Hello,

We furnish older city flats and need a round dining table for them. It should seat four in comfort and six when friends come, with at least 550 mm of rim for each of the six. The rooms take nothing wider than 1,350 mm. We expect to sell about 150 a year as a middle-priced piece.

Our chairs have seats 450 mm high. The tabletop should be 270 to 310 mm above the seat, with at least 150 mm clear over the seat for thighs. Knees need 220 mm between the rim and any leg. The flats are in 1930s taste, so we want plain geometry, a dark timber look and some restrained vertical ornament.

Doorways can be as narrow as 700 mm. Two people must be able to carry the table in and set it up with simple hand tools, so please keep it under 45 kg in all. Old floors run up to 7 mm out from one foot to the next, and the household should be able to stop any rocking by hand.

People lean on tables. It must carry 1,000 N in the middle. It must also stay upright with 300 N pressed down 50 mm inside the rim at the worst place, which we understand is the EN 12521 stability load for a top of about this size. A 200 N sideways shove at tabletop height, with the table laid and leaned on, must not work the frame loose. Heating takes the rooms from about 65% humidity down to 30% in winter, and the top must not cup or split.

A small furniture works will build it in batches. They have a router and boring jigs, but there is no money for special tooling and no time for hand carving.

Regards

## Design

**What the numbers ask for**

Six places at 550 mm need a top at least 1,050 mm across. I choose 1,200 mm, which gives 628 mm each and can be cut from a standard 1,220 mm wide sheet. At the 1,350 mm limit the top would need a joint, and the same board would bring the table to about 46 kg before the base grew at all.

The chairs put the tabletop between 720 and 760 mm, so I aim for 740 mm. Nothing over the thighs may hang below 600 mm.

Three loads shape the rest: 1,000 N in the middle, 300 N near the rim, and 200 N sideways. The rim load is the hard one, because knee room pushes the legs inward and tipping wants them outward.

**Four legs and two crosses**

A central pedestal gives the best knee room. But a 200 N shove at 740 mm puts nearly 150 N m into the one joint at its foot, and that joint would have to stay tight for years.

Four upright legs share the shove. With an upper cross only, two legs in line with the push each take 100 N at the floor, or 68 N m at a joint 681 mm up. A second cross at the feet makes closed rectangles and brings this down to about 31 N m at the upper corners and 37 N m at the lower ones. It also stops the feet spreading when the table is dragged. I take both crosses and leave out an apron.

The leg axes stand 347.5 mm from the centre. The outermost leg corners are then 221 mm inside the rim, against the 220 mm asked.

**Weight as ballast**

The table tips over the line between two neighbouring feet. That line is 245.7 mm from the centre, and the foot pads' contact edges add 16.9 mm. The load acts at 550 mm, so its lever is 287.4 mm. At 39.2 kg the table lifts at 384 N × 262.6 / 287.4 = 351 N. On soft carpet it may tip about the pad centres instead, at 384 × 245.7 / 304.3 = 310 N.

The top's mass is therefore part of the design. A 25 mm board would save 3.4 kg, and on carpet the table would tip at 283 N. I use 29 mm board, which weighs about 24.4 kg at 750 kg/m³.

The stretchers and rails are 635 mm long, which puts the legs almost at the knee limit. Bars of 585 mm would give 25 mm more knee room, but the table would lift at 304 N on a hard floor and 268 N on carpet, and could tip onto someone leaning on the rim.

**A top that ignores the heating**

Between 30% and 65% humidity, oak's moisture content changes by about 6 points. At 0.2% of width per point, a solid top 1,200 mm wide would move about 14 mm across the grain and would need sliding fixings.

MDF with oak veneer on both faces hardly moves, and the matched faces keep it balanced. The router cuts outline and insert holes through board that is already veneered, so no veneer has to be lined up afterwards.

A 2 mm oak strip hides the core. It is glued on over-wide, trimmed flush and eased to a 1 mm radius. The easing stays inside the strip and never reaches the veneer.

**One oak section for the whole base**

Legs, stretchers and rails are solid oak of one section, 62 × 60 mm, so one planed stock serves all of them and the faces lie flush. Saw, router and boring jig do all the work.

The bars of each cross meet in a half lap. Both run unbroken from leg to leg, and the notch walls hold the right angle. The notches are 62.2 mm wide, which leaves 0.2 mm for glue, and they go right across so that the cutter leaves no round corners. A 5 × 55 mm screw from below draws each lap shut while the glue sets.

The lap is the rails' weak section. Suppose one rail takes the whole 1,000 N over its 635 mm span: the moment is 159 N m. On 30 mm of depth, with the screw's 10 mm countersink taken off the width, the stress is under 21 MPa. Clear oak breaks at around 90 MPa.

**Corners that share the foot with a levelling screw**

Each bar end has two 12 × 60 mm beech dowels, 30 mm apart in height. At a lower corner 37 N m over 45 mm, from the outer dowel to the far edge of the shoulder, pulls that dowel with about 0.8 kN. Over its glued length that is roughly 0.7 MPa.

The levelling screw needs a bore up the middle of the leg, and a lower dowel on the centre line would run into it. So the dowels sit on a diagonal, 16 mm either side of the middle, which leaves 4 mm of oak between the lower dowel hole and the bore.

**Floors that are not flat**

Each foot has a bought M8 glide with a 35 mm pad, running in a flanged bushing screwed into the oak. The 22 mm gap under the leg is made up of 12 mm of pad, 1.2 mm of flange and 8.8 mm of inward travel. Outward, the glide can go 8.2 mm with 8 mm of thread still engaged. The thread's lead angle is about 3 degrees, so it holds its setting under load without a locknut.

**Ornament from a stock cutter**

Three flutes run the full length of each leg's outward face. They are 3 mm deep at 16 mm pitch, cut with a 3/16 in round-nose cutter. At the foot they run out through a 15 mm rounded toe, and at the head they end under the top, so there are no stopped ends to clean up by hand.

**Getting it through the door**

Assembled, the table is over 700 mm in its smallest direction, so the top comes off. Four M8 × 65 bolts pass up through the rails into threaded inserts in the board. Their heads lie in 15 mm recesses, clear of knees.

The bolts also help against tipping: a loose top would lift off the base at about 265 N near the rim. They stand 240 mm from the centre, and each recess stops 33.5 mm short of the dowel holes. The 10 mm clearance holes allow for a cross glued slightly out of square.

The insert holes are 22 mm deep, which leaves 7 mm under the face. Tightening to 3 N m gives about 3 / (0.2 × 0.008) = 1.9 kN. I estimate that an insert holds 2.4 kN in this board, so the key must not be forced.

**Order of assembly**

Glue and screw the two crosses. Glue the dowels in, push the four legs on, clamp square and leave overnight. Sand the base flush on top, stain and varnish it, then fit bushings and glides.

Band, trim and finish the top, then drive its inserts. Join top and base upside down on padding, with washers under the bolt heads.

**Check against the brief**

- **Places and width:** met, 628 mm each and 1,200 mm across.
- **Height:** met, 731 to 748 mm over the glides' travel, so 281 to 298 mm above the seat.
- **Thigh room:** met, 192 mm over the seat with the glides fully in.
- **Knee room:** met, 221 mm against 220 mm, and still 220.3 mm with the top 1 mm off centre in its bolt holes.
- **Mass:** met, 39.2 kg against 45 kg.
- **Doorway and setting up:** met with the top off. The base is 576 mm wide, and a 6 mm hex key does the bolts.
- **Uneven floor:** met, 8.2 mm outward against 7 mm. There is no outward stop, and a glide turned too far comes out, so the setting-up sheet must allow six turns at most, or 7.5 mm.
- **1,000 N in the middle:** met. One rail taking it all stays under 21 MPa, the two dowels at each of its ends share 500 N, or 2.2 MPa in shear, and if the floor leaves the table on two opposite glides, each carries about 690 N against a rating of 100 kg.
- **300 N near the rim:** met on paper, 351 N on a hard floor, to be tested. On soft carpet, tipping about the pad centres, it falls to 310 N; that margin is 3% and needs full-weight board. On assumed weights this isn't shown: a table must be tried on carpet too, and needs thicker board if it tips.
- **200 N shove:** the glue stress is low, about 1.4 MPa even with 1,000 N leaning on the middle (31 N m + 500 N × 635 mm / 8 = 71 N m at an upper corner), but years of shoving are to be tested.
- **Flatness through the seasons:** to be tested.
- **Insert hold:** to be tested by pulling one from an offcut. By my estimate it fails at 3.8 N m, which a plain hex key can pass unnoticed, so the table needs a torque-limiting key or a stronger insert.
- **Look:** met, dark-stained oak with three flutes on each leg.
- **Tooling:** met, stock cutters and boring jigs only, with no carving.
- **Price:** not costed; materials and hours at 150 a year must be priced before release.

design.py (build123d, millimetres) builds the pieces and their assembly, and ends with product, the parts list, where each made piece names the folder of its shop programs. Its other words: bodies: what moves as one, the first standing still; joins: how the copies of a body hold; joints: a tree, each at 0 in the pose drawn; stops: copies that meet at the end of a range; order: each copy with the way it comes from, and how far; show: about six seconds of the product at work; comes_out: pulls right out; carries: the load of its use; yearly: how many are made in a year; spec: the ratings, loads, sizes and flows of such a product.

FILE: design.py
"""Round dining table: a veneered top on four fluted oak legs and two half-lapped crosses."""
from build123d import *


HEIGHT = 740
FLOOR_GAP = 22  # under the legs and stretchers
LEG_ANGLES = (45, 135, 225, 315)

# Top
TOP_D = 1200
TOP_T = 29  # stock board: MDF with 0.6 oak veneer on both faces
BAND_T = 2
BAND_EASE = 1
PANEL_D = TOP_D - 2 * BAND_T
UNDERSIDE = HEIGHT - TOP_T

# Crosses
FRAME_W = 62  # legs, stretchers and rails lie flush
EASE = 1.5  # radius of their free edges; it stops at every joint
BAR_L, BAR_H = 635, 60
RAIL_Z = UNDERSIDE - BAR_H  # an upper cross of the stretchers' section
LAP_W = FRAME_W + 0.2  # with room for glue

# Legs
LEG_T = 60  # along the radius
LEG_L = UNDERSIDE - FLOOR_GAP
LEG_R = (BAR_L + LEG_T) / 2
SEATS = (0, LEG_L - BAR_H)  # where stretcher and rail meet a leg, from its foot
TOE_R = 15
FLUTES = 3
FLUTE_PITCH = 16
FLUTE_W = 25.4 * 3 / 16  # 3/16 in round-nose cutter
FLUTE_DEPTH = 3

# Dowels
DOWEL_D, DOWEL_L = 12, 60
DOWEL_INSET = 15  # from a bar's faces
DOWEL_DEPTH = DOWEL_L / 2 + 1
DOWEL_Y = FRAME_W / 2 - DOWEL_INSET
BAR_DOWELS = [(DOWEL_Y, DOWEL_INSET), (-DOWEL_Y, BAR_H - DOWEL_INSET)]  # diagonal, either side of the glide's bore
LEG_DOWELS = [(y, seat + z) for seat in SEATS for y, z in BAR_DOWELS]

# Lap screws
SCREW_D, SCREW_L, SCREW_HEAD = 5, 55, 10
SCREW_CLEAR, SCREW_PILOT = 5.5, 3.5
PILOT_COVER = 4  # wood left over the pilot hole

# Top bolts and glide studs: ISO metric M8
THREAD_D, THREAD_PITCH = 8, 1.25
BOLT_R = 240  # from the centre
BOLT_L, BOLT_CLEAR = 65, 10  # ISO 273 coarse holes, for a cross glued slightly out of square
BOLT_HEAD_D, BOLT_HEAD_H, BOLT_KEY = 13, 8, 6  # ISO 4762
WASHER_D, WASHER_BORE, WASHER_T = 24, 8.4, 2  # ISO 7093
RECESS_D, RECESS_DEPTH = 26, 15  # keeps washer and head clear of knees

# Screw-in inserts: flush in the top, flanged as bushings in the legs
INSERT_L = 20
INSERT_D, INSERT_LEAD = 13, 4  # the outer thread, which cuts into the wood
INSERT_SOCKET, INSERT_SOCKET_DEPTH = 8.2, 5
FLANGE_D, FLANGE_T = 16, 1.2
INSERT_PILOT, BUSHING_PILOT = 11.5, 12  # the insert maker's pilot holes for board and for hardwood
INSERT_DEPTH, BUSHING_DEPTH = 22, 32  # holes in the top and in the legs

# Glides
PAD_D, PAD_RIM = 35, 10
PAD_H = 12  # with its hub
STUD_L, STUD_ROOT = 30, 8  # above the pad and moulded into it
GLIDE_IN = FLOOR_GAP - FLANGE_T - PAD_H  # until the hub meets the flange
GLIDE_HELD = STUD_L - GLIDE_IN - INSERT_SOCKET_DEPTH  # outward, to the thread's end; levelling uses half of it
GLIDE_OUT = GLIDE_HELD + INSERT_SOCKET_DEPTH  # no stop: off the thread, it slips out through the key's socket

ON_BASE = (Align.CENTER, Align.CENTER, Align.MIN)
HANGING = (Align.CENTER, Align.CENTER, Align.MAX)
BOLT_PLACES = [Rot(0, 0, angle) * Pos(BOLT_R, 0) for angle in LEG_ANGLES]
LEG_PLACES = [Rot(0, 0, angle) * Pos(LEG_R, 0) for angle in LEG_ANGLES]


def make_top_panel():
    """Cut and bored through core and veneers at once, so that all layers end flush."""
    with BuildPart() as panel:
        Cylinder(PANEL_D / 2, TOP_T, align=ON_BASE)
        with Locations(BOLT_PLACES):
            Hole(INSERT_PILOT / 2, INSERT_DEPTH)
    return panel.part


def make_edge_band():
    with BuildPart() as band:
        with BuildSketch(Plane.XZ) as section:
            with Locations((PANEL_D / 2, 0)):
                Rectangle(BAND_T, TOP_T, align=Align.MIN)
            fillet(section.vertices().group_by(Axis.X)[-1], BAND_EASE)
        revolve(axis=Axis.Z)
    return band.part


def make_leg():
    """Stands on z = 0 with its fluted face toward +x."""
    with BuildPart() as leg:
        with BuildSketch(Plane.XZ) as side:
            Rectangle(LEG_T, LEG_L, align=(Align.CENTER, Align.MIN))
            fillet(side.vertices().group_by(Axis.Y)[0].sort_by(Axis.X)[-1], TOE_R)
        extrude(amount=FRAME_W / 2, both=True)
        fillet(leg.faces().filter_by(Axis.Y).edges(), EASE)
        with BuildSketch(Plane.YZ.offset(-LEG_T / 2)):  # each seat is as full as its bar's end: the joint closes flush
            with Locations([(0, seat) for seat in SEATS]):
                RectangleRounded(FRAME_W, BAR_H, EASE, align=(Align.CENTER, Align.MIN))
        extrude(amount=EASE)
        with BuildSketch():
            with Locations((LEG_T / 2, 0)), GridLocations(0, FLUTE_PITCH, 1, FLUTES):
                SlotOverall(2 * FLUTE_DEPTH, FLUTE_W)
        extrude(amount=LEG_L, mode=Mode.SUBTRACT)
        with Locations(Plane.YZ.offset(-LEG_T / 2)), Locations(LEG_DOWELS):
            Hole(DOWEL_D / 2, DOWEL_DEPTH)
        Hole(BUSHING_PILOT / 2, BUSHING_DEPTH)
    return leg.part


def cross_bar(notch_above):
    """Half of a cross, lying on z = 0 along x. The lap screw comes from below."""
    with BuildPart() as bar:
        with BuildSketch(Plane.YZ):
            RectangleRounded(FRAME_W, BAR_H, EASE, align=(Align.CENTER, Align.MIN))
        extrude(amount=BAR_L / 2, both=True)
        Box(LAP_W, FRAME_W, BAR_H, align=ON_BASE)  # square edges fill the other bar's notch
        with Locations((0, 0, BAR_H / 2)):
            Box(LAP_W, FRAME_W, BAR_H / 2, align=ON_BASE if notch_above else HANGING, mode=Mode.SUBTRACT)
        with PolarLocations(BAR_L / 2, 2), Locations(Plane.YZ), Locations(BAR_DOWELS):
            Hole(DOWEL_D / 2, DOWEL_DEPTH)
        with Locations(Rot(180, 0, 0)):
            if notch_above:
                CounterSinkHole(SCREW_CLEAR / 2, SCREW_HEAD / 2, counter_sink_angle=90)
            else:
                Hole(SCREW_PILOT / 2, BAR_H - PILOT_COVER)
    return bar.part


def rail(notch_above):
    with BuildPart() as bar:
        add(cross_bar(notch_above))
        with PolarLocations(BOLT_R, 2), Locations(Rot(180, 0, 0)):
            CounterBoreHole(BOLT_CLEAR / 2, RECESS_D / 2, RECESS_DEPTH)
    return bar.part


def make_under_stretcher():
    return cross_bar(notch_above=True)


def make_over_stretcher():
    return cross_bar(notch_above=False)


def make_under_rail():
    return rail(notch_above=True)


def make_over_rail():
    return rail(notch_above=False)


def make_dowel():
    with BuildPart() as dowel:
        Cylinder(DOWEL_D / 2, DOWEL_L)
        chamfer(dowel.edges().filter_by(GeomType.CIRCLE), 1.5)
        with PolarLocations(DOWEL_D / 2, 24, start_angle=7.5):  # glue flutes
            Hole(0.4)
    return dowel.part


def make_lap_screw():
    r, head_r = SCREW_D / 2, SCREW_HEAD / 2
    with BuildPart() as screw:
        with BuildSketch(Plane.XZ):
            Polygon((0, 0), (0, -SCREW_L), (0.2, -SCREW_L), (r, 6 - SCREW_L), (r, r - head_r), (head_r, 0), align=None)
        revolve(axis=Axis.Z)
        with PolarLocations(0, 2, angular_range=180):  # cross recess
            Box(SCREW_D, 1, 2, align=HANGING, mode=Mode.SUBTRACT)
    return screw.part


def make_bolt():
    with BuildPart() as bolt:
        Cylinder(BOLT_HEAD_D / 2, BOLT_HEAD_H, align=ON_BASE)
        Cylinder(THREAD_D / 2, BOLT_L, align=HANGING)
        chamfer(bolt.edges().sort_by(Axis.Z)[0], 0.6)
        with BuildSketch(Plane.XY.offset(BOLT_HEAD_H)):
            RegularPolygon(BOLT_KEY / 2, 6, major_radius=False)
        extrude(amount=-BOLT_HEAD_H / 2, mode=Mode.SUBTRACT)
    return bolt.part


def make_washer():
    with BuildPart() as washer:
        Cylinder(WASHER_D / 2, WASHER_T, align=ON_BASE)
        Hole(WASHER_BORE / 2)
    return washer.part


def make_insert(flange=0):
    """The wood's face is z = 0; the insert goes in toward -z."""
    with BuildPart() as insert:
        Cylinder(INSERT_D / 2, INSERT_L - flange, align=HANGING)  # the stock insert's wood thread
        chamfer(insert.edges().sort_by(Axis.Z)[0], 1)
        if flange:
            Cylinder(FLANGE_D / 2, flange, align=ON_BASE)
        Hole(THREAD_D / 2)
        with BuildSketch(Plane.XY.offset(flange)):
            RegularPolygon(INSERT_SOCKET / 2, 6, major_radius=False)
        extrude(amount=-INSERT_SOCKET_DEPTH, mode=Mode.SUBTRACT)
    return insert.part


def make_glide_pad():
    with BuildPart() as pad:
        Cylinder(PAD_D / 2, PAD_RIM, align=ON_BASE)
        fillet(pad.edges().sort_by(Axis.Z)[-1], 2)
        chamfer(pad.edges().sort_by(Axis.Z)[0], 0.6)
        Cylinder(FLANGE_D / 2, PAD_H, align=ON_BASE)
        with Locations((0, 0, PAD_H)):
            Hole(THREAD_D / 2, STUD_ROOT)
    return pad.part


def make_glide_stud():
    with BuildPart() as stud:
        with Locations((0, 0, -STUD_ROOT)):
            Cylinder(THREAD_D / 2, STUD_ROOT + STUD_L, align=ON_BASE)
        chamfer(stud.edges().sort_by(Axis.Z)[-1], 0.6)
    return stud.part


if __name__ == "__main__":
    leg, dowel, bolt, washer = make_leg(), make_dowel(), make_bolt(), make_washer()
    insert, bushing = make_insert(), make_insert(FLANGE_T)
    pad, stud, screw = make_glide_pad(), make_glide_stud(), make_lap_screw()
    under, over = Rot(0, 0, LEG_ANGLES[0]), Rot(0, 0, LEG_ANGLES[1])
    from_below = Rot(180, 0, 0)
    dowel_places = [at * Pos(-LEG_T / 2, y, FLOOR_GAP + z) for at in LEG_PLACES for y, z in LEG_DOWELS]
    assembly = Compound(children=[
        Pos(0, 0, FLOOR_GAP) * under * make_under_stretcher(),  # Under stretcher-1
        Pos(0, 0, FLOOR_GAP) * over * make_over_stretcher(),  # Over stretcher-1
        Pos(0, 0, RAIL_Z) * under * make_under_rail(),  # Under rail-1
        Pos(0, 0, RAIL_Z) * over * make_over_rail(),  # Over rail-1
        *[Pos(0, 0, z) * from_below * screw for z in (FLOOR_GAP, RAIL_Z)],  # Lap screw
        *[at * Rot(0, 90, 0) * dowel for at in dowel_places],  # Dowel
        *[at * Pos(0, 0, FLOOR_GAP) * leg for at in LEG_PLACES],  # Leg
        *[at * Pos(0, 0, FLOOR_GAP) * from_below * bushing for at in LEG_PLACES],  # Glide bushing
        *[at * Pos(0, 0, PAD_H) * stud for at in LEG_PLACES],  # Glide stud
        *[at * pad for at in LEG_PLACES],  # Glide pad
        Pos(0, 0, UNDERSIDE) * make_top_panel(),  # Top panel-1
        Pos(0, 0, UNDERSIDE) * make_edge_band(),  # Edge band-1
        *[at * Pos(0, 0, UNDERSIDE) * from_below * insert for at in BOLT_PLACES],  # Top insert
        *[at * Pos(0, 0, RAIL_Z + RECESS_DEPTH) * from_below * washer for at in BOLT_PLACES],  # Washer
        *[at * Pos(0, 0, RAIL_Z + RECESS_DEPTH - WASHER_T) * from_below * bolt for at in BOLT_PLACES],  # Top bolt
    ])

UP, DOWN = [0, 0, 1], [0, 0, -1]
TOP_FINISH, BASE_FINISH = "#603e2a stained oak", "#3f2a1e stained oak"
LEGS = {n: list(at.position) for n, at in enumerate(LEG_PLACES, 1)}
ARMS = [(f"Leg-{n}", f"{'Under' if n % 2 else 'Over'} {bar}-1") for n in LEGS for bar in ("stretcher", "rail")]
DOWELS = {f"Dowel-{2 * k + i}": arm for k, arm in enumerate(ARMS) for i in (1, 2)}


def copies(name):
    return [f"{name}-{n}" for n in LEGS]


def thread(male, start, end, d=THREAD_D, pitch=THREAD_PITCH):
    return {"male": male, "d": d, "pitch": pitch, "from": [0, 0, start], "to": [0, 0, end]}


def glide_turn(travel):
    return 360 * travel / THREAD_PITCH


def oak(folder, finish=BASE_FINISH):
    return {"folder": folder, "material": "oak", "finish": finish}


product = {
    "name": "Round dining table on fluted legs",
    "yearly": 150,
    "pieces": {
        "Top panel": {"folder": "top_panel", "material": "MDF", "finish": TOP_FINISH},  # oak-veneered MDF
        "Edge band": oak("edge_band", TOP_FINISH),
        "Leg": oak("leg"),
        "Under stretcher": oak("under_stretcher"),
        "Over stretcher": oak("over_stretcher"),
        "Under rail": oak("under_rail"),
        "Over rail": oak("over_rail"),
        "Dowel": {"bought": "wood dowel 12 x 60, beech, fluted", "material": "beech", "finish": "beech", "grams": 4.5},
        "Lap screw": {"bought": f"WOOD {SCREW_D}x{SCREW_L}"},
        "Top bolt": {"bought": f"ISO4762 M{THREAD_D}x{BOLT_L}", "finish": "zinc steel"},
        "Washer": {"bought": "large or penny washer ISO7093 M8, 24 x 2, zinc steel",
                   "material": "mild steel", "finish": "zinc steel", "grams": 6.2},
        "Top insert": {"bought": "screw-in insert nut M8 x 20, outer wood thread 13, flush",
                       "material": "zinc alloy", "finish": "zinc", "grams": 3.9,
                       "threads": [thread(False, -INSERT_L, -INSERT_SOCKET_DEPTH),
                                   thread(True, 0, -INSERT_L, INSERT_D, -INSERT_LEAD)]},
        "Glide bushing": {"bought": "screw-in insert nut M8 x 20, outer wood thread 13, flanged",
                          "material": "zinc alloy", "finish": "zinc", "grams": 4.4,
                          "threads": [thread(False, FLANGE_T - INSERT_L, FLANGE_T - INSERT_SOCKET_DEPTH),
                                      thread(True, 0, FLANGE_T - INSERT_L, INSERT_D, -INSERT_LEAD)]},
        "Glide stud": {"bought": "levelling glide M8 x 30, base 35, 100 kg", "material": "zinc steel",
                       "finish": "zinc steel", "grams": 15, "threads": [thread(True, 0, STUD_L)]},
        "Glide pad": {"bought": "levelling glide M8 x 30, base 35, 100 kg", "material": "PA6",
                      "finish": "black plastic", "grams": 11},
    },
    "bodies": {"table": copies("Leg"), **{f"glide {n}": [f"Glide stud-{n}", f"Glide pad-{n}"] for n in LEGS}},
    "joins": [
        ["Over stretcher-1", "Under stretcher-1", "glue"],
        ["Over rail-1", "Under rail-1", "glue"],
        *[[*arm, "glue"] for arm in ARMS],
        *[[name, piece, "glue"] for name, arm in DOWELS.items() for piece in arm],
        ["Edge band-1", "Top panel-1", "glue"],
    ],
    # A glide is turned with its leg lifted; its self-locking thread keeps the setting under the table's weight.
    "joints": [{"name": f"level {n}", "type": "screw", "on": "table", "moves": f"glide {n}", "at": at, "axis": UP,
                "pitch": THREAD_PITCH, "range": [-glide_turn(GLIDE_OUT), glide_turn(GLIDE_IN)],
                "comes_out": True} for n, at in LEGS.items()],
    "stops": [{"joint": f"level {n}", "at": glide_turn(GLIDE_IN), "between": [f"Glide pad-{n}", f"Glide bushing-{n}"]}
              for n in LEGS],
    "order": [
        {"put": ["Under stretcher-1"]},
        {"put": ["Over stretcher-1"], "from": UP, "travel": 80},
        {"put": ["Lap screw-1"], "from": DOWN, "travel": 70},
        {"group": "upper cross", "steps": [
            {"put": ["Under rail-1"]},
            {"put": ["Over rail-1"], "from": UP, "travel": 80},
            {"put": ["Lap screw-2"], "from": DOWN, "travel": 70}]},
        {"put": ["@upper cross"], "from": UP, "travel": 60},  # on spacer blocks until the legs are on
        *[{"put": [name for name, arm in DOWELS.items() if f"Leg-{n}" in arm], "from": at, "travel": 50}
          for n, at in LEGS.items()],
        *[{"put": [f"Leg-{n}"], "from": at, "travel": 60} for n, at in LEGS.items()],
        # The base is clamped overnight, sanded flush on top, stained and varnished here
        {"put": copies("Glide bushing"), "from": DOWN, "travel": 30},
        *[{"put": [f"Glide stud-{n}", f"Glide pad-{n}"], "from": DOWN, "travel": 40} for n in LEGS],
        {"group": "top", "steps": [
            {"put": ["Top panel-1"]},
            {"put": ["Edge band-1"], "from": UP, "travel": 60},  # an open strip, wrapped round the rim
            # The band is trimmed flush and eased, and the top is stained and varnished here
            {"put": copies("Top insert"), "from": DOWN, "travel": 30}]},
        {"put": ["@top"], "from": UP, "travel": 100},  # done upside down, with the top on padding
        {"put": copies("Washer"), "from": DOWN, "travel": 20},
        {"put": copies("Top bolt"), "from": DOWN, "travel": 80},  # tightened to 3 N m
    ],
    "show": [
        {"move": {"level 3": glide_turn(GLIDE_IN)}, "seconds": 1.5},
        {"move": {"level 3": 0}, "seconds": 1.5},
        {"move": {"level 4": glide_turn(GLIDE_IN)}, "seconds": 1.5},
        {"move": {"level 4": 0}, "seconds": 1.5},
    ],
    "carries": [{"on": ["Top panel-1"], "newtons": 1000}],
    "spec": {
        "size": [TOP_D, TOP_D, HEIGHT],
        "grams": 39200,
        # EN 12521 stability load for a top of this size: 50 inside the rim, midway between two legs
        "loads": [{"on": "Top panel-1", "newtons": 300, "way": DOWN, "at": [0, 50 - TOP_D / 2, HEIGHT]}],
    },
}
